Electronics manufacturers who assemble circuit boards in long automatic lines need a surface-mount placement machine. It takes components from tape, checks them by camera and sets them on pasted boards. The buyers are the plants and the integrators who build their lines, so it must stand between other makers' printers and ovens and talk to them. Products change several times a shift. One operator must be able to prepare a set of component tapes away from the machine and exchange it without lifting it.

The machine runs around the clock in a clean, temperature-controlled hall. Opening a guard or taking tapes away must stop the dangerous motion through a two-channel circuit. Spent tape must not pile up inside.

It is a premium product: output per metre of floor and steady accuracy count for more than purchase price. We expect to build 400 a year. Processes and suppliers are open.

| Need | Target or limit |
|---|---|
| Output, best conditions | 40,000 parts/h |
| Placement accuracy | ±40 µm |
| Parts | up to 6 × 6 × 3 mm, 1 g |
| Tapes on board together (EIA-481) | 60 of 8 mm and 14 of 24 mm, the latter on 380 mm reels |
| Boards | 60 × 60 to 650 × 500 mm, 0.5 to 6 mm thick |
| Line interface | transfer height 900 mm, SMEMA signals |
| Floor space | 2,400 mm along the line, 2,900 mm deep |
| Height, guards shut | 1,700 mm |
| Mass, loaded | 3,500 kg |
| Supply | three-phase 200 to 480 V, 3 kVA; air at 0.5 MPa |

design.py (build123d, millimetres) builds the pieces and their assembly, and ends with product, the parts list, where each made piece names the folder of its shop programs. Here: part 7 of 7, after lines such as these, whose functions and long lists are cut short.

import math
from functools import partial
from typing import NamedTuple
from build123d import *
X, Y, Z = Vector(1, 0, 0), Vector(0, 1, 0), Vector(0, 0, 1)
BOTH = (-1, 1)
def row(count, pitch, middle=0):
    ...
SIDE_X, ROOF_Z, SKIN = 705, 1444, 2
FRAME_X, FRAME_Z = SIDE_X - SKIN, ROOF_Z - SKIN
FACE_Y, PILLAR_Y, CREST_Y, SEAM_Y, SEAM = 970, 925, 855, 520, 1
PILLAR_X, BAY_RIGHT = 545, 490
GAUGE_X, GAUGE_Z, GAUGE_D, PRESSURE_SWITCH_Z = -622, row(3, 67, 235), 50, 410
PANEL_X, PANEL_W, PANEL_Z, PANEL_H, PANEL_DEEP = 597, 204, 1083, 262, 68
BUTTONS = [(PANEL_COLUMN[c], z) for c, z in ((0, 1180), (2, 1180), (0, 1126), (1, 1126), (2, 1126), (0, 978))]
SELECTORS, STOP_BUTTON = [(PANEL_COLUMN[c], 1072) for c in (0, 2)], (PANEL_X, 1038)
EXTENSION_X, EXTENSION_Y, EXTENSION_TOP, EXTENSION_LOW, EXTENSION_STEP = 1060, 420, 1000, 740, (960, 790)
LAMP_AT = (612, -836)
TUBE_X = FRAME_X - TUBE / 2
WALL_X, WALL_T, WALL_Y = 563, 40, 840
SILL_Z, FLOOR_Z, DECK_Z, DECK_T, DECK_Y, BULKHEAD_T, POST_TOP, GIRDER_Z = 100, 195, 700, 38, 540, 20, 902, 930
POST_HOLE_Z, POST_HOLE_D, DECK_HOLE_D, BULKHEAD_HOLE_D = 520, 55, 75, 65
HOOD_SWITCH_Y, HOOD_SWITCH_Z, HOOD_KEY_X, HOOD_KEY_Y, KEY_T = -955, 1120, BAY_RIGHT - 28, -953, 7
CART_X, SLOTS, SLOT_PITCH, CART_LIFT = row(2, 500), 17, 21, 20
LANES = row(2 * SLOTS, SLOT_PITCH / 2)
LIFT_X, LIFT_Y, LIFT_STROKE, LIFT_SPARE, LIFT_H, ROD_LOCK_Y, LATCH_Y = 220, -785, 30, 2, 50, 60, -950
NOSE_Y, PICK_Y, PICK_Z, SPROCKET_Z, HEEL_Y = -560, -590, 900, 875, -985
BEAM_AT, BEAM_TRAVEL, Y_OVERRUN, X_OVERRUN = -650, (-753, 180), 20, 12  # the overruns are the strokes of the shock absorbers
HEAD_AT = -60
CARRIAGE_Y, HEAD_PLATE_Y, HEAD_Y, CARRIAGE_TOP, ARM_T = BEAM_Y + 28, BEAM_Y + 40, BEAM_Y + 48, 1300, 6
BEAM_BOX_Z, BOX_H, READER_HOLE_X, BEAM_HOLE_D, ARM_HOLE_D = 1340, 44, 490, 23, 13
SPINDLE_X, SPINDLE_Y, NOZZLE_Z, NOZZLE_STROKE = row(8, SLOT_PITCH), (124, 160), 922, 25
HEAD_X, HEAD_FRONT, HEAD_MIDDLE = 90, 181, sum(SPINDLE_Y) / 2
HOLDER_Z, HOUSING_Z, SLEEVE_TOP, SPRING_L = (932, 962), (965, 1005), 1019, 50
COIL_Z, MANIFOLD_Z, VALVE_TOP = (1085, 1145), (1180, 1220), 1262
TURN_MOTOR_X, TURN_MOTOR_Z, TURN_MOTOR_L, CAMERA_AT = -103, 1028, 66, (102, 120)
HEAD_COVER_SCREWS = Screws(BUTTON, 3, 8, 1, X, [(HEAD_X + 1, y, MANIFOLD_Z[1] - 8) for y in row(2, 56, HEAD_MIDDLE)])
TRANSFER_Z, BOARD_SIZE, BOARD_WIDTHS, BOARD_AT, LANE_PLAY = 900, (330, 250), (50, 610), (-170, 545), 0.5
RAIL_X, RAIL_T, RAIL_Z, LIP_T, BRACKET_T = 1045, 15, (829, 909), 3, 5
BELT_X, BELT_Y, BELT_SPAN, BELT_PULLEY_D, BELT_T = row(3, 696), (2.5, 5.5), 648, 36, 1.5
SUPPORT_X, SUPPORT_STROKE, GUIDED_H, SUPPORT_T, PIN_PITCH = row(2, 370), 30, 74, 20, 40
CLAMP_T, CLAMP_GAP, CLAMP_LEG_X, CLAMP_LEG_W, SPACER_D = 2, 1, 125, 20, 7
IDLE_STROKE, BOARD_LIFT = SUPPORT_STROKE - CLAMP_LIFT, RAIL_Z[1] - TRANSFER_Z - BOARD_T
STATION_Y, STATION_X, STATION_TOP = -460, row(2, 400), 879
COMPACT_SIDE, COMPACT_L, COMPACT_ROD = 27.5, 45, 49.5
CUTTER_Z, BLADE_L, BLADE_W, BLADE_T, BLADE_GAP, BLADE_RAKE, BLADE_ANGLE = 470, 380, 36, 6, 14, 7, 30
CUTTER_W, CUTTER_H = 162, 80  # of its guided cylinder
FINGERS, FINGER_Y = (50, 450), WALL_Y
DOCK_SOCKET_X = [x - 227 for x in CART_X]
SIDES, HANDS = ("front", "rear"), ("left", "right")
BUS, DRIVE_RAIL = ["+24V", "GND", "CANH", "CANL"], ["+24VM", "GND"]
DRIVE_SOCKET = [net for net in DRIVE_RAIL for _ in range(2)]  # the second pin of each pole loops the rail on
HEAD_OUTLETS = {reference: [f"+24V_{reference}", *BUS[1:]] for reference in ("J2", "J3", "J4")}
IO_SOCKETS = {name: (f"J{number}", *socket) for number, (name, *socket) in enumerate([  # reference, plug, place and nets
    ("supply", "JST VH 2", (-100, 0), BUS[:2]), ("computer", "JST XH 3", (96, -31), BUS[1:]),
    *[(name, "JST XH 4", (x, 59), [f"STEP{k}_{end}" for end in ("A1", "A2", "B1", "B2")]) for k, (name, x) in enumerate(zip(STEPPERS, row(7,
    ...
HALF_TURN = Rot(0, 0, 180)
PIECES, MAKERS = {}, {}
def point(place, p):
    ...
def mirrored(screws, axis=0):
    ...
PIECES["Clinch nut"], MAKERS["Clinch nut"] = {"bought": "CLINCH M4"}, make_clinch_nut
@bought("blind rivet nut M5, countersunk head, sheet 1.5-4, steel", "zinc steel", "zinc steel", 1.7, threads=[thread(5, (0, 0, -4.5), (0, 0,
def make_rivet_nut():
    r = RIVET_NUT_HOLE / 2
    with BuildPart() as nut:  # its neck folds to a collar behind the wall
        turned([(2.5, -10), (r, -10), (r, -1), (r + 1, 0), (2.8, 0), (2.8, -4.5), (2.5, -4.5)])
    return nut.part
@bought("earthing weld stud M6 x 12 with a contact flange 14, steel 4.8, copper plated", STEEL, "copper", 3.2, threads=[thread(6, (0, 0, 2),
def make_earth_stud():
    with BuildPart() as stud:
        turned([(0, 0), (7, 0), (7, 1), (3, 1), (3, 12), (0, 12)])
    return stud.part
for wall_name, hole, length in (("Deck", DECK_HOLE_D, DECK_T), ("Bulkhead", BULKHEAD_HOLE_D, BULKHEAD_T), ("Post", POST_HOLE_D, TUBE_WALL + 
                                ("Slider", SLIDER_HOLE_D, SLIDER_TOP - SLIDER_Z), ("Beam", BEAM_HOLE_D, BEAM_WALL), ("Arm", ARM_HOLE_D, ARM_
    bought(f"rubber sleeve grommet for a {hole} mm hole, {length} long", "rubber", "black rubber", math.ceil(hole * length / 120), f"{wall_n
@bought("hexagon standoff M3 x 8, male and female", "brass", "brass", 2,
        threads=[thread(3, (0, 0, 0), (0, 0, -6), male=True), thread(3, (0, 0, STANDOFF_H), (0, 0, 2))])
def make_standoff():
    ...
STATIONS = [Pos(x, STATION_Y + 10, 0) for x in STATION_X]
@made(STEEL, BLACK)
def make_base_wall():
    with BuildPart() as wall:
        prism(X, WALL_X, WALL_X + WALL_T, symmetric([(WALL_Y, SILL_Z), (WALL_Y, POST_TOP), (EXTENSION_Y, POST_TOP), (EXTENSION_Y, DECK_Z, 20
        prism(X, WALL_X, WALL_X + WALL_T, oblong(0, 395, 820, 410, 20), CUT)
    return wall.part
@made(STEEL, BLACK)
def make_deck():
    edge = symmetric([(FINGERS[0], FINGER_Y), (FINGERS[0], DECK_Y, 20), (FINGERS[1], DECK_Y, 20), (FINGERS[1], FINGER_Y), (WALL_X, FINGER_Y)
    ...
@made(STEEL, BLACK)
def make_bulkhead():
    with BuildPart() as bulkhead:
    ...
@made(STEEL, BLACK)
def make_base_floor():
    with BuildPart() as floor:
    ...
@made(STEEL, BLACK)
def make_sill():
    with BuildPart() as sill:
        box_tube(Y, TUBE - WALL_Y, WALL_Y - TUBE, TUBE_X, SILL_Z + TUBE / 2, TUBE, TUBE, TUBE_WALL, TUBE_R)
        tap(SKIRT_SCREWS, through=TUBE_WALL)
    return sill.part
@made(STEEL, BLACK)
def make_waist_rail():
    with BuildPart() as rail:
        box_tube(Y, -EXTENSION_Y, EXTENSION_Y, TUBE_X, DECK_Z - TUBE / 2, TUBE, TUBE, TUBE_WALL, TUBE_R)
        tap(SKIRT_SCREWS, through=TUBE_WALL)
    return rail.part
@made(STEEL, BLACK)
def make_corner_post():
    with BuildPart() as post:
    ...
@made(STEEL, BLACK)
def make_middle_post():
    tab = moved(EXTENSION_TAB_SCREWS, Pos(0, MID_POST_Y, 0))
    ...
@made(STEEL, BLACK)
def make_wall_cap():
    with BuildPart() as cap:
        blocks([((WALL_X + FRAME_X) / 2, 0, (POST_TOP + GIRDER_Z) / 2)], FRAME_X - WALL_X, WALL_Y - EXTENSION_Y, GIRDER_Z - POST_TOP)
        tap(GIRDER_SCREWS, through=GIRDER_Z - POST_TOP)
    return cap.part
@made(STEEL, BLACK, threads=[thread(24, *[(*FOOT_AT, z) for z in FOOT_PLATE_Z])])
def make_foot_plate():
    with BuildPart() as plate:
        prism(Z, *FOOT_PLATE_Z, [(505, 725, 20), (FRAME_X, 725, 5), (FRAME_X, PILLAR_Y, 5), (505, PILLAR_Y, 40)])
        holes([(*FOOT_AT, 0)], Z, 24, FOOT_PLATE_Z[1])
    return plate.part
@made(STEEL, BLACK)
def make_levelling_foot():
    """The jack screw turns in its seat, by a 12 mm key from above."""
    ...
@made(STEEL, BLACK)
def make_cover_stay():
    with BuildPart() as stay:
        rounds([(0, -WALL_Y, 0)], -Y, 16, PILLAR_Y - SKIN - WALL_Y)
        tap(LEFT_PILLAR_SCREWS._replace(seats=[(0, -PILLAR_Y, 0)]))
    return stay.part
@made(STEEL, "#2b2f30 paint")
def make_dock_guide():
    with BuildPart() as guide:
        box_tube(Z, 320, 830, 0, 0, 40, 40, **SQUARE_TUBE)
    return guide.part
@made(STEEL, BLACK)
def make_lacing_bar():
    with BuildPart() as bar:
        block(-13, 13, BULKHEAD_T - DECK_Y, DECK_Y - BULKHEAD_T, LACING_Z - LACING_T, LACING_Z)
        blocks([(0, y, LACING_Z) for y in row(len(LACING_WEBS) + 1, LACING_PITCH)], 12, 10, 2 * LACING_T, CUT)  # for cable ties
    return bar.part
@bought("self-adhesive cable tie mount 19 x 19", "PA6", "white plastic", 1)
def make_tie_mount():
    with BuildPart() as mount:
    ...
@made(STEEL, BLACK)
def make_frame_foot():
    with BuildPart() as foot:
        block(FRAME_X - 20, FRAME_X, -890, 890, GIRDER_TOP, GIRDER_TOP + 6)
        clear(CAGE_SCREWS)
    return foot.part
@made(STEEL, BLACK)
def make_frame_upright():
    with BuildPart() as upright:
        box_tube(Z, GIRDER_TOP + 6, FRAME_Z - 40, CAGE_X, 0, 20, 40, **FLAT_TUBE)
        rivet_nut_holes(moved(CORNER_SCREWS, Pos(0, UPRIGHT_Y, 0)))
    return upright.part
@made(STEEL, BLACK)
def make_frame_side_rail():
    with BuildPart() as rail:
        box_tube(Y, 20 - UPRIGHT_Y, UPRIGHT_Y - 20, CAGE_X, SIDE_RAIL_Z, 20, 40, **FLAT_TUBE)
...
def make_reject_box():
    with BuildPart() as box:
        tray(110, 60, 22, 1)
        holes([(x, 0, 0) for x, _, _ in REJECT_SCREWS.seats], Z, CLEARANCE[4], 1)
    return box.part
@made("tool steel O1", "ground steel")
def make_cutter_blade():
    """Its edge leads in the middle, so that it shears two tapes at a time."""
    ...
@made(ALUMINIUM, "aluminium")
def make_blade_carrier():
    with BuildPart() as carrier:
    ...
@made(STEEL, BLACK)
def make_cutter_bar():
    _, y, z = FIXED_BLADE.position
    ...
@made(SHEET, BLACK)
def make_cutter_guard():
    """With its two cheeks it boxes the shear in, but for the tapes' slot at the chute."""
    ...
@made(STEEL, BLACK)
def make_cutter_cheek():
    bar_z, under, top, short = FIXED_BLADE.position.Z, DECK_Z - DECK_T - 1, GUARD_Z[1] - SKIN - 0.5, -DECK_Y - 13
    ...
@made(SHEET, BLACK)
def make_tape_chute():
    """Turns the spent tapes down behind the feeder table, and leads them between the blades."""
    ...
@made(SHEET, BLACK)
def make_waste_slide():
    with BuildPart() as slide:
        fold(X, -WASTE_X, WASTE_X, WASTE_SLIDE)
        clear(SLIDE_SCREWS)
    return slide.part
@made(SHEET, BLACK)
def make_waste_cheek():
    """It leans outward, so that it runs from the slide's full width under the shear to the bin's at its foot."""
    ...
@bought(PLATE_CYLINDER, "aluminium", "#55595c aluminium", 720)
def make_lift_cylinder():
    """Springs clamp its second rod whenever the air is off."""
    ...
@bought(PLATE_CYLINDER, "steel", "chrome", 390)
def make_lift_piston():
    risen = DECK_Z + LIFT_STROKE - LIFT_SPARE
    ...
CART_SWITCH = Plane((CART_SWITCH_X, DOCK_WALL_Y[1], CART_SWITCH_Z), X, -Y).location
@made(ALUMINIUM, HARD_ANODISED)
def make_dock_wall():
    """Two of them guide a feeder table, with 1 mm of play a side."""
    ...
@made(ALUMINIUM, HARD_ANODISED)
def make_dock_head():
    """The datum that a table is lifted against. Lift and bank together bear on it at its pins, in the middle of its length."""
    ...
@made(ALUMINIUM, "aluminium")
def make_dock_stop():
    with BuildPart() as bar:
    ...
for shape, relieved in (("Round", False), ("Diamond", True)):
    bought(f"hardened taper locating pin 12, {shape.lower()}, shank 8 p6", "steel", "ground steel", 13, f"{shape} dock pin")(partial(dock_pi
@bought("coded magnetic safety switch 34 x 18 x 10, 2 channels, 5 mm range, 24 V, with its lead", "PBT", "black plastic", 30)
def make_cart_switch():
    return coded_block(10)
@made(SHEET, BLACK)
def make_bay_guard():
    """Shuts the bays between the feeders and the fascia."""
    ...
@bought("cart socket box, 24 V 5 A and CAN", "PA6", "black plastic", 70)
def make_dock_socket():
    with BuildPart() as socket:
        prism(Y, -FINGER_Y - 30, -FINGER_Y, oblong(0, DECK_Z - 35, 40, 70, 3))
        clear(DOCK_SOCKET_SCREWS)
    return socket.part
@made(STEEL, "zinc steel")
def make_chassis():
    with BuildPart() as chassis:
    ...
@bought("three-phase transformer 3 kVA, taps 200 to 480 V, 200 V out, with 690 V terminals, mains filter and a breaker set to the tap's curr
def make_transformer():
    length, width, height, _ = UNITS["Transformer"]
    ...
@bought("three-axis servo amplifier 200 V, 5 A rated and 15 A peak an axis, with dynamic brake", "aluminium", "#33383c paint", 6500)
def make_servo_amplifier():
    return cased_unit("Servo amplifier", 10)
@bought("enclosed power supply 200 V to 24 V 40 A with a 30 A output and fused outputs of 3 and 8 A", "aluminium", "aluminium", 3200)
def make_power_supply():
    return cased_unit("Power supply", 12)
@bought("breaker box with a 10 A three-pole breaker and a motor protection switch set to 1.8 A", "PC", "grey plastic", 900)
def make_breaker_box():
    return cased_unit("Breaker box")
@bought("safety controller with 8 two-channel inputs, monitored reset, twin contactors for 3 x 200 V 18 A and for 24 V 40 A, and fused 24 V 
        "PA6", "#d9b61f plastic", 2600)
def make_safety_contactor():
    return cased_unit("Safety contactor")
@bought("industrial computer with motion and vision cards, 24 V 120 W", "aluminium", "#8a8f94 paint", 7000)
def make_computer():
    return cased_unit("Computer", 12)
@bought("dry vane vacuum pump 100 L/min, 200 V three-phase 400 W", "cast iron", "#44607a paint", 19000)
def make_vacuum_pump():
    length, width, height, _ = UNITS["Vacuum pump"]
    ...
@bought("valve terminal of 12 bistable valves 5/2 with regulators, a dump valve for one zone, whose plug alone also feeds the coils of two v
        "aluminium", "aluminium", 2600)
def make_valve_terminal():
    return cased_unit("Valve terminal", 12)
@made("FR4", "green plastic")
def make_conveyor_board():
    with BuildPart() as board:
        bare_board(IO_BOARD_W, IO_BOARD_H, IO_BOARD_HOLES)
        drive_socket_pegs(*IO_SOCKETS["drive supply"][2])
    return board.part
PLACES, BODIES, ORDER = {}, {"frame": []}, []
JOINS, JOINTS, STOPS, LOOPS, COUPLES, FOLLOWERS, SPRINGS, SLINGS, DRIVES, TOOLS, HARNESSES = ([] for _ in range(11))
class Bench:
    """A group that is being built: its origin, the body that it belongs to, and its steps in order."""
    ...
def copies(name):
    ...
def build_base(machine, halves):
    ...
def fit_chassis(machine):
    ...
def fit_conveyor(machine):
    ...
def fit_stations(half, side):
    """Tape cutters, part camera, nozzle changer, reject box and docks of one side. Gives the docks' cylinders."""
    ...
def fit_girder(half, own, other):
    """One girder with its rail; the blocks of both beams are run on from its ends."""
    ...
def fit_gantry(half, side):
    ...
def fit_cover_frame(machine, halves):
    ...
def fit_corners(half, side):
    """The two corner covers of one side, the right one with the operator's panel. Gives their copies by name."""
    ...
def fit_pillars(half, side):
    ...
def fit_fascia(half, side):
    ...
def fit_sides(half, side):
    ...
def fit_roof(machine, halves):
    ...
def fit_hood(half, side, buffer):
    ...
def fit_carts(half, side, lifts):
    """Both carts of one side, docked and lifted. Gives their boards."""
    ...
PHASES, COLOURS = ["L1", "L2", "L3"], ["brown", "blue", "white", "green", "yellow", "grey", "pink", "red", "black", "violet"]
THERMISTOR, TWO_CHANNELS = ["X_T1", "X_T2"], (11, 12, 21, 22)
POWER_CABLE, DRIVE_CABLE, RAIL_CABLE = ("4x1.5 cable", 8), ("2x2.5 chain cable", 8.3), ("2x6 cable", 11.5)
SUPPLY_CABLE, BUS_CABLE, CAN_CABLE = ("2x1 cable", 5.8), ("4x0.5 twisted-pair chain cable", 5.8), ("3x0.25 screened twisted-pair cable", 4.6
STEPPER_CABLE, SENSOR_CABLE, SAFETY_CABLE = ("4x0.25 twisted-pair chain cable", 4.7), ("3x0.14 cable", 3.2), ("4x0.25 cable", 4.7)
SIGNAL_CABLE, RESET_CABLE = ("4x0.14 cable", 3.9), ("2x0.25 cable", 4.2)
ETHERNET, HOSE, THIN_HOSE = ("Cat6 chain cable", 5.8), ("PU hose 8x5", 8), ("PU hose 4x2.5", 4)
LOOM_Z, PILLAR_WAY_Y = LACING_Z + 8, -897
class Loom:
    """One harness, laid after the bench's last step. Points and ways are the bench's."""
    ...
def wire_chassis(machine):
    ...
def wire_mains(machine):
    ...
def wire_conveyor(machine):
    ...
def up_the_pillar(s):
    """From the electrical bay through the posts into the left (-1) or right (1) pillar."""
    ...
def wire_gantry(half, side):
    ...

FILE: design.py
def wire_head(half, side):
    n, head = SIDES.index(side) + 1, half.at(Pos(HEAD_AT, BEAM_AT, 0), f"{side} X")
    box, board, box_z = f"Head junction box-{n}", f"Head board-{n}", CARRIAGE_TOP + ARM_T
    from_box = lambda loom, by, x, tier, **more: loom.end("box", box, by, (x, CARRIAGE_Y, box_z + row(2, BOX_H / 2, BOX_H / 2)[tier]), Y, **more)
    loom = Loom(f"Head bus {side}", head)
    loom.lead(BUS_CABLE, [from_box(loom, "M12 4", 0, 0), (24, 198, 1270), loom.socket("board", board, "J1", BUS)], BUS, 0.6)
    loom = Loom(f"Head drive supply {side}", head)
    loom.lead(DRIVE_CABLE, [from_box(loom, "M12 power 4", 21, 1, amps=16), (48, 196, 1270), loom.socket("board", board, "J5", DRIVE_SOCKET)], DRIVE_RAIL, 13)
    for name, sort, tier, x in (("Head vacuum", HOSE, 0, -21), ("Head blow-off", THIN_HOSE, 1, -42)):
        loom = Loom(f"{name} {side}", head)
        loom.lead(sort, [from_box(loom, "fitting", -21, tier), loom.end("valves", f"Valve bank-{n}", "fitting", (x, HEAD_MIDDLE, VALVE_TOP), Z)])
    for name, reference, on, at, way in (("Valve bus", "J4", f"Valve bank-{n}", (-63, HEAD_MIDDLE, VALVE_TOP), (-63, 192, 1275)),
                                         ("Left servo", "J2", f"Turn motor-{2 * n - 1}", (TURN_MOTOR_X, SPINDLE_Y[0], TURN_MOTOR_Z + TURN_MOTOR_L), (-108, 165, 1150)),
                                         ("Right servo", "J3", f"Turn motor-{2 * n}", (-TURN_MOTOR_X, SPINDLE_Y[1], TURN_MOTOR_Z + TURN_MOTOR_L), (108, 180, 1145))):
        loom = Loom(f"{name} {side}", head)
        ends = loom.socket("board", board, reference, HEAD_OUTLETS[reference]), loom.end("unit", on, "JST PH 4", at, Z)
        loom.run(ends[0], way, ends[1], cover="twisted")
        loom.wires("AWG24", *ends, HEAD_OUTLETS[reference], 1.2)
    from_above = [Y * 120, Z * 400]
    cover = head.put("Head cover", way=from_above)
    head.screw(HEAD_COVER_SCREWS, mirrored(HEAD_COVER_SCREWS), way=from_above)
    loom = Loom(f"Board camera {side}", head)
    loom.lead(ETHERNET, [from_box(loom, "M12 8", 0, 1), (50, 170, 1362), loom.mount((cover, HEAD_X + 1, HEAD_MIDDLE, 1245), X, Z, 5.8, way=from_above),
                         loom.end("camera", f"Board camera-{n}", "M12 8", (*CAMERA_AT, HOUSING_Z[1] + 40), Z)])


def wire_stations(half, side, lifts):
    n = SIDES.index(side) + 1
    hole = lambda s, u=0, v=0: [(s * 320 + u, v - 410, z) for z in (DECK_Z - 60, DECK_Z + 15)]
    loom, way = Loom(f"Part camera {side}", half), hole(3 - 2 * n, 0, 0)
    loom.lead(ETHERNET, [*loom.over(loom.port("Computer", f"{side} part camera", "RJ45"), way[0][:2], 5.8), *way, (way[0][0] * 0.7, -395, 750), (way[0][0] * 0.4, -410, 750),
                         loom.end("camera", f"Part camera-{n}", "RJ45", (32 * (3 - 2 * n), STATION_Y, 750), X * (3 - 2 * n))])
    for k, (hand, x, through) in enumerate(zip(HANDS, DOCK_SOCKET_X, (-490, 12))):
        loom, name = Loom(f"Dock {side} {hand}", half), f"{side} {hand} dock"
        loom.lead(BUS_CABLE, [*loom.over(loom.outlet(name), (through + 70 * k, -440), 5.8), (through, 20 - DECK_Y, 612),
                              loom.mount(("Deck-1", x, -680, DECK_Z - DECK_T), -Z, Y, 5.8, way=[Z * -40, Y * -400]),
                              loom.end("dock", f"Dock socket-{2 * n - 1 + k}", "M12 4", (x, -FINGER_Y, DECK_Z - 57), Y)], IO_SOCKETS[name][3], 2)

    loom = Loom(f"Cylinders {side}", half)
    valves, gather = loom.port("Valve terminal", f"{side} cylinders", "fitting", pitch=2), loom.lace(-230, -440, 20)
    way = [valves, loom.lace(-230, 140, 20), (-320, -150, LOOM_Z + 30)] if side == "front" else loom.over(valves, (-110, -380), 20)
    loom.run(*way, gather, cover="spiral")
    inputs = loom.port("Valve terminal", f"{side} switches", "spring", pitch=2, fitted_in_place=True)
    relay = loom.port("Safety contactor", f"{side} carts", "pluggable 3.81 8")
    for start in (inputs, relay):
        loom.run(*loom.over(start, (-120, -400), 9), gather, cover="ties")

    def switches(key, on, at, out, by="lead"):
        """The cable of a cylinder's two end switches."""
        end = loom.end(f"{key} switches", on, by, at, out, keyed="label")
        loom.cable(SIGNAL_CABLE, inputs, end, [f"{key} {line}" for line in ("24V", "0V", "in", "out")], 0.02)
        return end

    ends, cutters = [], loom.mount((f"Bulkhead-{n}", -10, -DECK_Y, 510), -Y, Z, 10, way=[Z * -100, Y * -500])
    loom.run(gather, (-20, -470, 600), (-10, -DECK_Y - 5, 600), cutters, cover="ties")
    for s, hand, x, pair in zip(BOTH, HANDS, CART_X, lifts):
        cutter = f"Cutter cylinder-{2 * n - 1 + (s > 0)}"
        ends.append(loom.end(f"{hand} cutter", cutter, "fitting", (x - s * CUTTER_W / 2, -DECK_Y - 35, CUTTER_Z), X * -s, pitch=12))
        loom.run(cutters, (55 * s, -DECK_Y - 10, CUTTER_Z - 3), ends[-1], cover="ties")
        loom.run(cutters, (55 * s, -DECK_Y - 10, CUTTER_Z + 6), switches(ends[-1], cutter, (x - s * CUTTER_W / 2, -DECK_Y - 20, CUTTER_Z + 20), X * -s, "M8 4"))
        fork, way = loom.mount(("Deck-1", s * 320, -480, DECK_Z), Z, Y, 12, way=[X * 60 * s, Z * 250, Y * -500]), hole(s, 0, -14)
        if s < 0:
            ports = point(STATIONS[0] * SHUTTER_CYLINDER, (0, COMPACT_SIDE / 2, COMPACT_L / 2))
            ends.append(loom.end("shutter", f"Shutter cylinder-{n}", "fitting", ports, -Z, pitch=33))
            loom.run(fork, (-320, -510, DECK_Z + 50), ends[-1], cover="ties")
            loom.run(fork, (-330, -512, DECK_Z + 60), switches("shutter", f"Shutter cylinder-{n}", ports - Y * 9, -Z))
        else:
            ends.append(loom.end("support", f"Guided cylinder-{3 - n}", "fitting", (SUPPORT_X[1], -30, DECK_Z + 25), -Y, pitch=12))
            near = loom.mount(("Deck-1", 280, -250, DECK_Z), Z, Y, 9)
            loom.run(gather, (-150, -420, 560), *hole(s, 20, 12), near, cover="ties")
            loom.run(near, ends[-1], cover="ties")
            loom.run(near, switches("support", f"Guided cylinder-{3 - n}", (SUPPORT_X[1] + 40, -30, DECK_Z + 25), -Y))
        loom.run(gather, *[(-150, -440, 560)] * (s > 0), *way, fork, cover="ties")
        for t, (cylinder, _) in zip(BOTH, pair):
            ends.append(loom.end(cylinder.lower(), cylinder, "fitting", (x + t * LIFT_X, LIFT_Y + 100, DECK_Z + 20), Y, pitch=12))
            along_edge = [loom.mount(("Deck-1", s * 150, -505, DECK_Z), Z, X, 8, way=[Z * 30, X * 230 * s, Z * 220, Y * -500])] if t != s else []
            if along_edge:
                loom.run(fork, *along_edge, cover="ties")
            last = [fork, *along_edge][-1]
            loom.run(last, (x + t * (LIFT_X - 15), -515, DECK_Z + 16), ends[-1], cover="ties")
            if t < 0:
                at = point(Pos(x - CART_X[1], 0, 0) * CART_SWITCH, (0, -9, 5))
                switch = loom.end(f"{hand} cart", f"Cart switch-{2 * n - 1 + (s > 0)}", "lead", at, -Z)
                loom.run(last, (at.X + 15, -505, DECK_Z + 32), switch)
                loom.cable(SAFETY_CABLE, relay, switch, [f"{hand} cart {contact}" for contact in TWO_CHANNELS])
    for end in ends * 2:
        loom.cable(THIN_HOSE, valves, end)


def wire_panel(half, side, got):
    n, loom = SIDES.index(side) + 1, Loom(f"Panel {side}", half)
    plus, minus, *lines = IO_SOCKETS[f"{side} panel"][3]
    board, relay, computer = loom.outlet(f"{side} panel"), loom.port("Safety contactor", f"{side} stops", "Micro-Fit 2x5"), loom.port("Computer", f"{side} screen", "RJ45")
    gather = loom.lace(520, -250, 14)
    keys, brow = (loom.mount((got["corner side"], FRAME_X, -940, z), -X, Z, d, got["bench"]) for z, d in ((1040, 13), (1200, 9)))
    for start in (board, relay, computer):
        loom.run(*loom.over(start, (430, -245), 9), gather, **{"cover": "sleeve"} if start == board else {})
    loom.run(gather, *up_the_pillar(1), (684, -865, 690), loom.mount((f"Corner post-{2 * n - 1}", 660, -WALL_Y, 810), -Y, Z, 14, way=[Z * -70, Y * -200]),
             (655, -895, 925), (664, -905, 975), keys, cover="ties")
    loom.run(keys, brow, cover="ties")
    common = loom.end("common", None, "splice", (680, -925, 1100), Z)
    loom.run(keys, common)
    loom.wires("AWG20", board, common, [plus], 0.5)
    back = lambda spot: (spot[0], 30 - FACE_Y - PANEL_DEEP, spot[1])

    def feed(end, nets, amps):
        loom.wires("AWG24", common, end, [plus], amps)
        loom.wires("AWG24", board, end, nets, amps, colours=COLOURS[1:])

    for copy, spot, line in zip(got["keys"], BUTTONS + SELECTORS, ["reset", *lines]):
        key = loom.end(line, copy, "spade 2.8", back(spot), Y, pitch=8)
        loom.run(keys, (670, -952, 1090), key)
        if line == "reset":
            loom.cable(RESET_CABLE, relay, key, ["reset 13", "reset 14"])
        else:
            feed(key, [line], 0.01)
    for name, by, at, out in (("stop", "screw", back(STOP_BUTTON), Y), ("hood switch", "M8 4", (BAY_RIGHT, HOOD_SWITCH_Y, HOOD_SWITCH_Z), X)):
        switch = loom.end(name, got[name], by, at, out, pitch=3)
        loom.run(keys, (660, -945, 1115), switch)
        loom.cable(SAFETY_CABLE, relay, switch, [f"{name} {contact}" for contact in TWO_CHANNELS])
    screen = loom.end("screen", got["screen"], "RJ45", point(SCREEN.location, (0, -45, -22)), -SCREEN.z_dir)
    loom.run(brow, (660, -930, 1262), screen)
    loom.cable(ETHERNET, computer, screen)
    lamp = loom.end("lamp", got["lamp"], "lead", (*LAMP_AT, ROOF_Z - 30), -Z)
    loom.run(brow, (670, -920, 1320), lamp, cover="sleeve")
    feed(lamp, lines[-3:], 0.05)
    roof = loom.mount((got["corner"], 640, -740, FRAME_Z), -Z, Y, 4, way=[X * -250, Z * 60])
    loom.run(brow, (670, -915, 1335), (650, -830, 1392), (645, -775, 1394), roof, dressed=True)
    for copy, fan in zip(got["fans"], FANS):
        end = loom.end(copy.lower(), copy, "lead", fan.position, -Z)
        loom.run(roof, (fan.position.X + 20, fan.position.Y - 20, ROOF_Z - 22), end)
        feed(end, [minus], 0.13)


def wire_gauges(half, side, got):
    n, loom = SIDES.index(side) + 1, Loom(f"Gauges {side}", half)
    valves, board = loom.port("Valve terminal", f"{side} gauges", "fitting", pitch=6), loom.outlet(f"{side} pressure switch")
    gather, fork = loom.lace(-520, -290, 11), loom.hold((-TUBE_X - 15, -875, 470), Z)
    loom.run(*loom.over(valves, (-430, -285), 10), gather, cover="ties")
    loom.run(*loom.over(board, (-430, -285), 3.2), gather)
    loom.run(gather, *[(6 - TUBE_X, y, POST_HOLE_Z + 14) for y in (-400, -WALL_Y)], fork, cover="ties")
    for copy, y, z in (*[(gauge, 24, z) for gauge, z in zip(got["gauges"], GAUGE_Z)], (got["pressure switch"], 22, PRESSURE_SWITCH_Z - 6)):
        end = loom.end(copy.lower(), copy, "fitting", (GAUGE_X, y - PILLAR_Y, z), Y)
        loom.run(fork, (GAUGE_X - 25, -865, z + 25), end)
        loom.cable(THIN_HOSE, valves, end)
    end = loom.end("signal", got["pressure switch"], "lead", (GAUGE_X, 22 - PILLAR_Y, PRESSURE_SWITCH_Z + 7), Y)
    loom.run(fork, end)
    loom.cable(SENSOR_CABLE, board, end, IO_SOCKETS[f"{side} pressure switch"][3])


def wire_carts(half, side, boards):
    for k, (hand, x, board) in enumerate(zip(HANDS, DOCK_SOCKET_X, boards)):
        loom = Loom(f"Cart cable {side} {hand}", half)
        dock = loom.end("dock", f"Dock socket-{2 * SIDES.index(side) + k + 1}", "M12 4", (x, -FINGER_Y - 15, DECK_Z - 70), -Z)
        loom.lead(BUS_CABLE, [dock, (x - 5, -870, 460), (x - 5, -930, 415), (x - 5, -985, 480), loom.socket("board", board, "J1", BUS, out=[0, 0, -1])], BUS, 2)


def build_machine():
    machine = Bench(steps=ORDER)
    halves = {"front": machine, "rear": machine.at(HALF_TURN)}
    build_base(machine, halves)
    fit_chassis(machine)
    fit_conveyor(machine)
    lifts = {side: fit_stations(half, side) for side, half in halves.items()}
    fit_girder(halves["front"], "front Y", "rear Y")
    fit_girder(halves["rear"], "rear Y", "front Y")
    for side, half in halves.items():
        fit_gantry(half, side)
    fit_cover_frame(machine, halves)
    wire_chassis(machine)
    wire_conveyor(machine)
    got = {}
    for side, half in halves.items():
        wire_gantry(half, side)
        wire_head(half, side)
        wire_stations(half, side, lifts[side])
        fit_fascia(half, side)
        got[side] = fit_corners(half, side)
        wire_panel(half, side, got[side])
        wire_gauges(half, side, fit_pillars(half, side))
    wire_mains(machine)
    for side, half in halves.items():
        fit_sides(half, side)
    fit_roof(machine, halves)
    for side, half in halves.items():
        fit_hood(half, side, got[side]["hood buffer"])
        wire_carts(half, side, fit_carts(half, side, lifts[side]))


def head_to(side, x, y, turn=0):
    """The axes that bring the first row of nozzles over that place of the head's own half."""
    return {f"{side} X": x - HEAD_AT, f"{side} Y": y - SPINDLE_Y[0] - BEAM_AT, f"{side} turn 1": turn, f"{side} turn 2": -turn}


def dip(sides, nozzles, depth):
    return [{"move": {f"{side} nozzle {k} lift": z for side in sides for k in nozzles}, "seconds": 0.2} for z in (-depth, 0)]


def placing_cycle():
    """The board is clamped; both heads pick and fly over their cameras, then place in turn; the tapes are cut, and a finished board runs out."""
    both = lambda *place: head_to("front", *place) | head_to("rear", *place)
    clamp = lambda lift: {"support table 1": IDLE_STROKE + CLAMP_GAP + lift, "clamped board": lift}
    cutters = lambda stroke: {f"{side} {hand} tape cutter": stroke for side in SIDES for hand in HANDS}
    picking, placing, board_x, run_out = NOZZLE_Z - PICK_Z, NOZZLE_Z - RAIL_Z[1] - 0.5, BOARD_AT[0], BOARD_SIZE[0]
    belts = {f"{side} belt {k}": round(math.degrees(run_out / (BELT_PULLEY_D / 2 + BELT_T))) for side, k in zip(SIDES, (3, 1))}
    return [{"move": both(CART_X[0] + LANES[17], PICK_Y) | clamp(0), "seconds": 0.5}, *dip(SIDES, range(1, 9), picking),
            {"move": both(100, STATION_Y - 18, 90) | clamp(BOARD_LIFT) | {f"front left cart feeder {lane}": 10 for lane in range(11, 27, 2)}, "seconds": 0.6},
            {"move": head_to("front", board_x - 60, -130, 90), "seconds": 0.5}, *dip(["front"], (1, 3, 5, 7), placing),
            {"move": head_to("front", board_x + 70, -240, -90), "seconds": 0.3}, *dip(["front"], (2, 4, 6, 8), placing),
            {"move": head_to("front", CART_X[1] + 100, PICK_Y) | head_to("rear", -board_x, 150, -90) | cutters(SUPPORT_STROKE), "seconds": 0.8},
            *dip(["rear"], (2, 3, 4), placing),
            {"move": head_to("rear", CART_X[0], PICK_Y) | clamp(0) | cutters(0), "seconds": 0.6},
            {"move": {"finished board": run_out, "support table 1": 0} | belts, "seconds": 1.2}]


def suction(tip):
    """From a nozzle's tip through filter, holder and hollow shaft to its valve's port in the manifold; all spindles are alike."""
    x, y, z = tip
    return {"of": "air", "bar": 0.8, "in": [x, y, z + 1], "out": [x, y, MANIFOLD_Z[1] - 1], "bore": 0.5}  # 0.8 bar below the room's


if __name__ == "__main__":
    build_machine()
    assembly = Compound(children=[
        *copies("Base floor"),  # Base floor
        *copies("Earth stud"),  # Earth stud
        *copies("Nut M6"),  # Nut M6
        *copies("Bulkhead"),  # Bulkhead
        *copies("Lacing bar"),  # Lacing bar
        *copies("Deck"),  # Deck
        *copies("Base wall"),  # Base wall
        *copies("Sill"),  # Sill
        *copies("Middle post"),  # Middle post
        *copies("Waist rail"),  # Waist rail
        *copies("Corner post"),  # Corner post
        *copies("Wall cap"),  # Wall cap
        *copies("Foot plate"),  # Foot plate
        *copies("Cutter cheek"),  # Cutter cheek
        *copies("Cutter bar"),  # Cutter bar
        *copies("Dock guide"),  # Dock guide
        *copies("Cover stay"),  # Cover stay
        *copies("Deck grommet"),  # Deck grommet
        *copies("Bulkhead grommet"),  # Bulkhead grommet
        *copies("Post grommet"),  # Post grommet
        *copies("Nut M24"),  # Nut M24
        *copies("Set screw M24x90"),  # Set screw M24x90
        *copies("Levelling foot"),  # Levelling foot
        *copies("Chassis"),  # Chassis
        *copies("Transformer"),  # Transformer
        *copies("Cap screw M8x12"),  # Cap screw M8x12
        *copies("Servo amplifier"),  # Servo amplifier
        *copies("Cap screw M5x10"),  # Cap screw M5x10
        *copies("Power supply"),  # Power supply
        *copies("Safety contactor"),  # Safety contactor
        *copies("Breaker box"),  # Breaker box
        *copies("Computer"),  # Computer
        *copies("Vacuum pump"),  # Vacuum pump
        *copies("Valve terminal"),  # Valve terminal
        *copies("Standoff"),  # Standoff
        *copies("Conveyor board"),  # Conveyor board
        *copies("Cap screw M3x6"),  # Cap screw M3x6
        *copies("Cap screw M6x10"),  # Cap screw M6x10
        *copies("Cap screw M6x16"),  # Cap screw M6x16
        *copies("Guided cylinder"),  # Guided cylinder
        *copies("Guided piston"),  # Guided piston
        *copies("Cap screw M6x65"),  # Cap screw M6x65
        *copies("Support post bush"),  # Support post bush
        *copies("Support table"),  # Support table
        *copies("Support post"),  # Support post
        *copies("Cap screw M12x25"),  # Cap screw M12x25
        *copies("Cap screw M6x20"),  # Cap screw M6x20
        *copies("Support pin"),  # Support pin
        *copies("Conveyor rail"),  # Conveyor rail
        *copies("Bed spacer"),  # Bed spacer
        *copies("Clamp bar"),  # Clamp bar
        *copies("Belt bed"),  # Belt bed
        *copies("Button screw M4x12"),  # Button screw M4x12
        *copies("Belt motor"),  # Belt motor
        *copies("Belt motor shaft"),  # Belt motor shaft
        *copies("Cap screw M3x12"),  # Cap screw M3x12
        *copies("Belt pulley"),  # Belt pulley
        *copies("Set screw M3x4"),  # Set screw M3x4
        *copies("Belt idler stud"),  # Belt idler stud
        *copies("Belt idler"),  # Belt idler
        *copies("Conveyor belt"),  # Conveyor belt
        *copies("Belt bridge"),  # Belt bridge
        *copies("Clamp lip"),  # Clamp lip
        *copies("Button screw M3x10"),  # Button screw M3x10
        *copies("Button screw M4x10"),  # Button screw M4x10
        *copies("Loop bracket"),  # Loop bracket
        *copies("Rail leg"),  # Rail leg
        *copies("Guide bush"),  # Guide bush
        *copies("Width nut"),  # Width nut
        *copies("Width screw"),  # Width screw
        *copies("Guide shaft"),  # Guide shaft
        *copies("Width stop collar"),  # Width stop collar
        *copies("Screw outer ring"),  # Screw outer ring
        *copies("Screw inner ring"),  # Screw inner ring
        *copies("Conveyor stand"),  # Conveyor stand
        *copies("Width sensor"),  # Width sensor
        *copies("Cap screw M3x20"),  # Cap screw M3x20
        *copies("Width pulley"),  # Width pulley
        *copies("Set screw M4x6"),  # Set screw M4x6
        *copies("Width belt"),  # Width belt
        *copies("Width coupling"),  # Width coupling
        *copies("Board sensor"),  # Board sensor
        *copies("Cap screw M8x35"),  # Cap screw M8x35
        *copies("Width motor bracket"),  # Width motor bracket
        *copies("Width motor"),  # Width motor
        *copies("Width motor shaft"),  # Width motor shaft
        *copies("Cap screw M4x10"),  # Cap screw M4x10
        *copies("Line socket"),  # Line socket
        *copies("Cap screw M4x40"),  # Cap screw M4x40
        *copies("Work board"),  # Work board
        *copies("Cutter cylinder"),  # Cutter cylinder
        *copies("Cutter piston"),  # Cutter piston
        *copies("Blade carrier"),  # Blade carrier
        *copies("Cutter blade"),  # Cutter blade
        *copies("Tape chute"),  # Tape chute
        *copies("Waste slide"),  # Waste slide
        *copies("Waste cheek"),  # Waste cheek
        *copies("Button screw M5x10"),  # Button screw M5x10
        *copies("Cutter guard"),  # Cutter guard
        *copies("Station bracket"),  # Station bracket
        *copies("Nozzle changer"),  # Nozzle changer
        *copies("Shutter cylinder"),  # Shutter cylinder
        *copies("Shutter rod"),  # Shutter rod
        *copies("Cap screw M3x50"),  # Cap screw M3x50
        *copies("Large nozzle"),  # Large nozzle
        *copies("Changer shutter"),  # Changer shutter
        *copies("Button screw M3x8"),  # Button screw M3x8
        *copies("Shutter guide"),  # Shutter guide
        *copies("Cap screw M4x30"),  # Cap screw M4x30
        *copies("Reject box"),  # Reject box
        *copies("Dock socket"),  # Dock socket
        *copies("Button screw M4x6"),  # Button screw M4x6
        *copies("Lift cylinder"),  # Lift cylinder
        *copies("Lift piston"),  # Lift piston
        *copies("Cap screw M6x55"),  # Cap screw M6x55
        *copies("Dock head"),  # Dock head
        *copies("Diamond dock pin"),  # Diamond dock pin
        *copies("Dock wall"),  # Dock wall
        *copies("Dock stop"),  # Dock stop
        *copies("Cap screw M6x30"),  # Cap screw M6x30
        *copies("Buffer"),  # Buffer
        *copies("Cart switch"),  # Cart switch
        *copies("Cap screw M8x55"),  # Cap screw M8x55
        *copies("Round dock pin"),  # Round dock pin
        *copies("Part camera"),  # Part camera
        *copies("Y girder"),  # Y girder
        *copies("Cap screw M12x45"),  # Cap screw M12x45
        *copies("Y rail"),  # Y rail
        *copies("Cap screw M6x25"),  # Cap screw M6x25
        *copies("Y block"),  # Y block
        *copies("Y scale"),  # Y scale
        *copies("Y magnet way"),  # Y magnet way
        *copies("Cap screw M6x14"),  # Cap screw M6x14
        *copies("Y stop"),  # Y stop
        *copies("Cap screw M8x100"),  # Cap screw M8x100
        *copies("Y shock absorber"),  # Y shock absorber
        *copies("Absorber nut"),  # Absorber nut
        *copies("Y coil"),  # Y coil
        *copies("Y slider"),  # Y slider
        *copies("Slider grommet"),  # Slider grommet
        *copies("Y read head"),  # Y read head
        *copies("Cap screw M3x16"),  # Cap screw M3x16
        *copies("Pivot riser"),  # Pivot riser
        *copies("Cap screw M5x16"),  # Cap screw M5x16
        *copies("Pivot bearing"),  # Pivot bearing
        *copies("Cap screw M4x16"),  # Cap screw M4x16
        *copies("Pivot spacer"),  # Pivot spacer
        *copies("Y striker"),  # Y striker
        *copies("Bumper bar"),  # Bumper bar
        *copies("Cap screw M8x40"),  # Cap screw M8x40
        *copies("Expansion slide base"),  # Expansion slide base
        *copies("Expansion slide top"),  # Expansion slide top
        *copies("X beam"),  # X beam
        *copies("Beam grommet"),  # Beam grommet
        *copies("X rail"),  # X rail
        *copies("Cap screw M4x20"),  # Cap screw M4x20
        *copies("X block"),  # X block
        *copies("X magnet track"),  # X magnet track
        *copies("X scale"),  # X scale
        *copies("Carriage plate"),  # Carriage plate
        *copies("X coil"),  # X coil
        *copies("X read head"),  # X read head
        *copies("Cap screw M5x14"),  # Cap screw M5x14
        *copies("Head dowel"),  # Head dowel
        *copies("Cable arm"),  # Cable arm
        *copies("Arm grommet"),  # Arm grommet
        *copies("Head junction box"),  # Head junction box
        *copies("Cap screw M4x50"),  # Cap screw M4x50
        *copies("Cap screw M4x12"),  # Cap screw M4x12
        *copies("X stop"),  # X stop
        *copies("Cap screw M8x60"),  # Cap screw M8x60
        *copies("X shock absorber"),  # X shock absorber
        *copies("Cap screw M4x25"),  # Cap screw M4x25
        *copies("X trough"),  # X trough
        *copies("Clinch nut"),  # Clinch nut
        *copies("Carrier bracket"),  # Carrier bracket
        *copies("Box post"),  # Box post
        *copies("Spindle housing"),  # Spindle housing
        *copies("Spindle outer ring"),  # Spindle outer ring
        *copies("Spindle inner ring"),  # Spindle inner ring
        *copies("Spindle sleeve"),  # Spindle sleeve
        *copies("Spindle wave washer"),  # Spindle wave washer
        *copies("Spindle pulley"),  # Spindle pulley
        *copies("Set screw M2x3"),  # Set screw M2x3
        *copies("Spline nut"),  # Spline nut
        *copies("Spline shaft"),  # Spline shaft
        *copies("Nozzle holder"),  # Nozzle holder
        *copies("Nozzle filter"),  # Nozzle filter
        *copies("Nozzle"),  # Nozzle
        *copies("Return spring"),  # Return spring
        *copies("Lift magnet"),  # Lift magnet
        *copies("Turn idler"),  # Turn idler
        *copies("Return idler"),  # Return idler
        *copies("Turn belt"),  # Turn belt
        *copies("Turn motor mount"),  # Turn motor mount
        *copies("Turn motor"),  # Turn motor
        *copies("Turn motor shaft"),  # Turn motor shaft
        *copies("Cap screw M2.5x8"),  # Cap screw M2.5x8
        *copies("Turn motor pulley"),  # Turn motor pulley
        *copies("Cap screw M3x30"),  # Cap screw M3x30
        *copies("Board camera"),  # Board camera
        *copies("Cap screw M3x10"),  # Cap screw M3x10
        *copies("Head plate"),  # Head plate
        *copies("Block dowel"),  # Block dowel
        *copies("Coil block"),  # Coil block
        *copies("Lift coil"),  # Lift coil
        *copies("Head board"),  # Head board
        *copies("Vacuum manifold"),  # Vacuum manifold
        *copies("Seal bush"),  # Seal bush
        *copies("Seal plate"),  # Seal plate
        *copies("Valve bank"),  # Valve bank
        *copies("Frame top rail"),  # Frame top rail
        *copies("Roof beam"),  # Roof beam
        *copies("Hinge beam"),  # Hinge beam
        *copies("Frame upright"),  # Frame upright
        *copies("Frame side rail"),  # Frame side rail
        *copies("Frame foot"),  # Frame foot
        *copies("Rivet nut"),  # Rivet nut
        *copies("Y trough"),  # Y trough
        *copies("Button screw M5x12"),  # Button screw M5x12
        *copies("Frame junction box"),  # Frame junction box
        *copies("Beam junction box"),  # Beam junction box
        *copies("Cap screw M4x55"),  # Cap screw M4x55
        *copies("Tie mount"),  # Tie mount
        *copies("Y energy chain"),  # Y energy chain
        *copies("X energy chain"),  # X energy chain
        *copies("Head cover"),  # Head cover
        *copies("Bay guard"),  # Bay guard
        *copies("Fascia"),  # Fascia
        *copies("Slot strip"),  # Slot strip
        *copies("Left corner face"),  # Left corner face
        *copies("Left corner side"),  # Left corner side
        *copies("Left corner cheek"),  # Left corner cheek
        *copies("Buffer lug"),  # Buffer lug
        *copies("Strut washer"),  # Strut washer
        *copies("Gas spring tube"),  # Gas spring tube
        *copies("Gas spring rod"),  # Gas spring rod
        *copies("Strut foot pin"),  # Strut foot pin
        *copies("Nut M5"),  # Nut M5
        *copies("Right corner face"),  # Right corner face
        *copies("Right corner side"),  # Right corner side
        *copies("Right corner cheek"),  # Right corner cheek
        *copies("Operator box"),  # Operator box
        *copies("Screen housing"),  # Screen housing
        *copies("Screen cheek"),  # Screen cheek
        *copies("Screen neck"),  # Screen neck
        *copies("Screen case"),  # Screen case
        *copies("Screen glass"),  # Screen glass
        *copies("Push button"),  # Push button
        *copies("Button cap"),  # Button cap
        *copies("Panel nut"),  # Panel nut
        *copies("Selector"),  # Selector
        *copies("Stop button"),  # Stop button
        *copies("Stop mushroom"),  # Stop mushroom
        *copies("Signal lamp"),  # Signal lamp
        *copies("Hood switch"),  # Hood switch
        *copies("Roof fan"),  # Roof fan
        *copies("Button screw M4x30"),  # Button screw M4x30
        *copies("Left pillar cover"),  # Left pillar cover
        *copies("Gauge"),  # Gauge
        *copies("Gauge dial"),  # Gauge dial
        *copies("Pressure switch"),  # Pressure switch
        *copies("Right pillar cover"),  # Right pillar cover
        *copies("Switch recess"),  # Switch recess
        *copies("Main switch"),  # Main switch
        *copies("Main switch lock"),  # Main switch lock
        *copies("Main switch block"),  # Main switch block
        *copies("Mains gland"),  # Mains gland
        *copies("Upper side panel"),  # Upper side panel
        *copies("Lower side panel"),  # Lower side panel
        *copies("Pocket pull"),  # Pocket pull
        *copies("Button screw M6x10"),  # Button screw M6x10
        *copies("Extension cover"),  # Extension cover
        *copies("Extension end"),  # Extension end
        *copies("Extension floor"),  # Extension floor
        *copies("Extension flange"),  # Extension flange
        *copies("Button screw M5x16"),  # Button screw M5x16
        *copies("Cap screw M6x12"),  # Cap screw M6x12
        *copies("Extension lid"),  # Extension lid
        *copies("Button screw M4x8"),  # Button screw M4x8
        *copies("Roof"),  # Roof
        *copies("Vent cowl"),  # Vent cowl
        *copies("Vent grille"),  # Vent grille
        *copies("Roof end"),  # Roof end
        *copies("Fan cover"),  # Fan cover
        *copies("Fan cover cheek"),  # Fan cover cheek
        *copies("Hood"),  # Hood
        *copies("Hood rib"),  # Hood rib
        *copies("Hood bar"),  # Hood bar
        *copies("Hood key plate"),  # Hood key plate
        *copies("Upper window"),  # Upper window
        *copies("Lower window"),  # Lower window
        *copies("Window stiffener"),  # Window stiffener
        *copies("Hood handle"),  # Hood handle
        *copies("Coded key"),  # Coded key
        *copies("Hinge leaf"),  # Hinge leaf
        *copies("Hinge flap"),  # Hinge flap
        *copies("Strut head pin"),  # Strut head pin
        *copies("Trolley shelf"),  # Trolley shelf
        *copies("Trolley side"),  # Trolley side
        *copies("Trolley leg"),  # Trolley leg
        *copies("Trolley nose"),  # Trolley nose
        *copies("Castor fork"),  # Castor fork
        *copies("Castor wheel"),  # Castor wheel
        *copies("Nut M10"),  # Nut M10
        *copies("Big castor fork"),  # Big castor fork
        *copies("Big castor wheel"),  # Big castor wheel
        *copies("Post sleeve"),  # Post sleeve
        *copies("Cart post"),  # Cart post
        *copies("Cap screw M12x30"),  # Cap screw M12x30
        *copies("Rack comb"),  # Rack comb
        *copies("Bank side"),  # Bank side
        *copies("Rack rod"),  # Rack rod
        *copies("Table ledge"),  # Table ledge
        *copies("Button screw M6x16"),  # Button screw M6x16
        *copies("Bank guide"),  # Bank guide
        *copies("Bank bush"),  # Bank bush
        *copies("Lower divider"),  # Lower divider
        *copies("Rack arm"),  # Rack arm
        *copies("Rack strap"),  # Rack strap
        *copies("Button screw M6x12"),  # Button screw M6x12
        *copies("Upper divider"),  # Upper divider
        *copies("Feeder table"),  # Feeder table
        *copies("Table bush"),  # Table bush
        *copies("Feeder stop"),  # Feeder stop
        *copies("Board backing"),  # Board backing
        *copies("Cap screw M5x30"),  # Cap screw M5x30
        *copies("Cart handle"),  # Cart handle
        *copies("Handle sleeve"),  # Handle sleeve
        *copies("Handle boss"),  # Handle boss
        *copies("Handle cap"),  # Handle cap
        *copies("Cap screw M6x35"),  # Cap screw M6x35
        *copies("Cart board"),  # Cart board
        *copies("Cart board cover"),  # Cart board cover
        *copies("Post cap"),  # Post cap
        *copies("Cap screw M8x20"),  # Cap screw M8x20
        *copies("Waste bin"),  # Waste bin
        *copies("Thin feeder"),  # Thin feeder
        *copies("Thin feeder grip"),  # Thin feeder grip
        *copies("Thin tape guide"),  # Thin tape guide
        *copies("Thin feeder sprocket"),  # Thin feeder sprocket
        *copies("Black reel"),  # Black reel
        *copies("White reel"),  # White reel
        *copies("Upper tape"),  # Upper tape
        *copies("Lower tape"),  # Lower tape
        *copies("Wide feeder"),  # Wide feeder
        *copies("Wide feeder grip"),  # Wide feeder grip
        *copies("Wide tape guide"),  # Wide tape guide
        *copies("Wide feeder sprocket"),  # Wide feeder sprocket
        *copies("Medium feeder"),  # Medium feeder
        *copies("Medium feeder grip"),  # Medium feeder grip
        *copies("Medium tape guide"),  # Medium tape guide
        *copies("Medium feeder sprocket"),  # Medium feeder sprocket
        *copies("Blank feeder"),  # Blank feeder
        *copies("Wide card reel"),  # Wide card reel
        *copies("Small reel"),  # Small reel
        *copies("Card reel"),  # Card reel
        *copies("Blue reel"),  # Blue reel
        *copies("Wide tape"),  # Wide tape
        *copies("Short tape"),  # Short tape
        *copies("Medium tape"),  # Medium tape
    ])
    product = {
        "name": "Two-beam SMT placement machine",
        "yearly": 400,

        "pieces": {name: PIECES[name] for name in PLACES},
        "bodies": BODIES, "joins": JOINS, "joints": JOINTS, "stops": STOPS, "loops": LOOPS, "couples": COUPLES, "followers": FOLLOWERS,
        "springs": SPRINGS, "slings": SLINGS, "drives": DRIVES, "tools": TOOLS, "order": ORDER,
        # Rails
        #   Mains, 3 x 200 to 480 V, 8.7 A at 200 V: gland, main switch, 10 A breakers, 690 V screw terminals of the transformer (harness Mains).
        #   3 x 200 V, 8.7 A: transformer, breaker box; from there the power supply, the vacuum pump by its motor breaker (Pump cable),
        #     and through the safety contactor both servo amplifiers (Drive power).
        #   +24V, which stays on: power supply; it fuses the computer at 8 A, and safety relay, conveyor board and each head at 3 A.
        #     The conveyor board fuses each panel and the valve terminal at 2 A and the sensors at 1 A, a head board its valve bank at 2 A.
        #     These two boards make their own 3.3 V; the amplifiers give 5 V to the read heads.
        #   +24VM, the drive rail, 25 A: power supply, safety contactor (Drive rail); it fuses each head at 15 A and the conveyor board at 8 A.
        #     The boards fuse each cart and each turn servo at 2 A.
        #   Earth: Mains to the chassis, and on to the base, the right pillar covers and the lower side panels; motors by their cables' cores.
        #     The other covers are bonded by toothed washers under their screws
        #   Air, 0.5 MPa: Air inlet, valve terminal, and on to each valve bank (Head blow-off).
        #   Vacuum: pump, Gantry feed, Y band, X band, Head vacuum, valve bank.
        #   CAN, 250 kbit/s: one bus to the conveyor board and one to each head board, with 120 ohms there and in the computer.
        # Loads, their driver or input, and their cable
        #   Y1 and Y2 coils (4 A, 12.5 A peak) and absolute read heads: servo amplifier; Gantry feed, Y band, then their own leads.
        #   X coil (3 A, 9 A peak), its thermistor and absolute read head: servo amplifier; Gantry feed, Y band, X band. All three brake dynamically.
        #   Lift coils (0.67 A, 2 A peak, eight at a time) and Hall sensors: H-bridges of the head board, into which they are soldered; Head drive supply.
        #   Turn servos (1.2 A) and valve bank: drivers of their own on the head's CAN bus; Left servo, Right servo, Valve bus.
        #   Belt motors (1.2 A) and width motor (1.8 A): stepper drivers of the conveyor board; Belt motor, Moving rail, Width motor.
        #   Feeders: drivers of their own, on the contacts of the cart board; Dock, Cart cable.
        #   Cylinders, and the end switches of supports, cutters and shutters: valve terminal; Cylinders.
        #   Cameras and screens: computer, with power over Ethernet.
        #   Board and width sensors, line sockets, pressure switches, keys, lamps and roof fans: conveyor board; Board sensor, Width sensor, Line, Gauges, Panel.
        #   Stop buttons, hood switches and the four cart switches: two channels of the safety relay, which a key on each panel resets; Panel, Cylinders.
        #     The relay cuts both amplifiers and the drive rail. AIR_ON, fused at 1 A behind that rail's twin contactors, goes with it:
        #     this vents the tape cutters and cuts the coils of the board clamps' two valves (Dump valve). Vacuum, board clamps and docks hold.
        "harnesses": HARNESSES,
        "show": placing_cycle(),
        "spec": {"grams": 3100000, "size": [2 * EXTENSION_X, 2570, None], "volts": 200, "watts": 3000, "flows": [suction(TOOLS[0]["at"])]},
    }
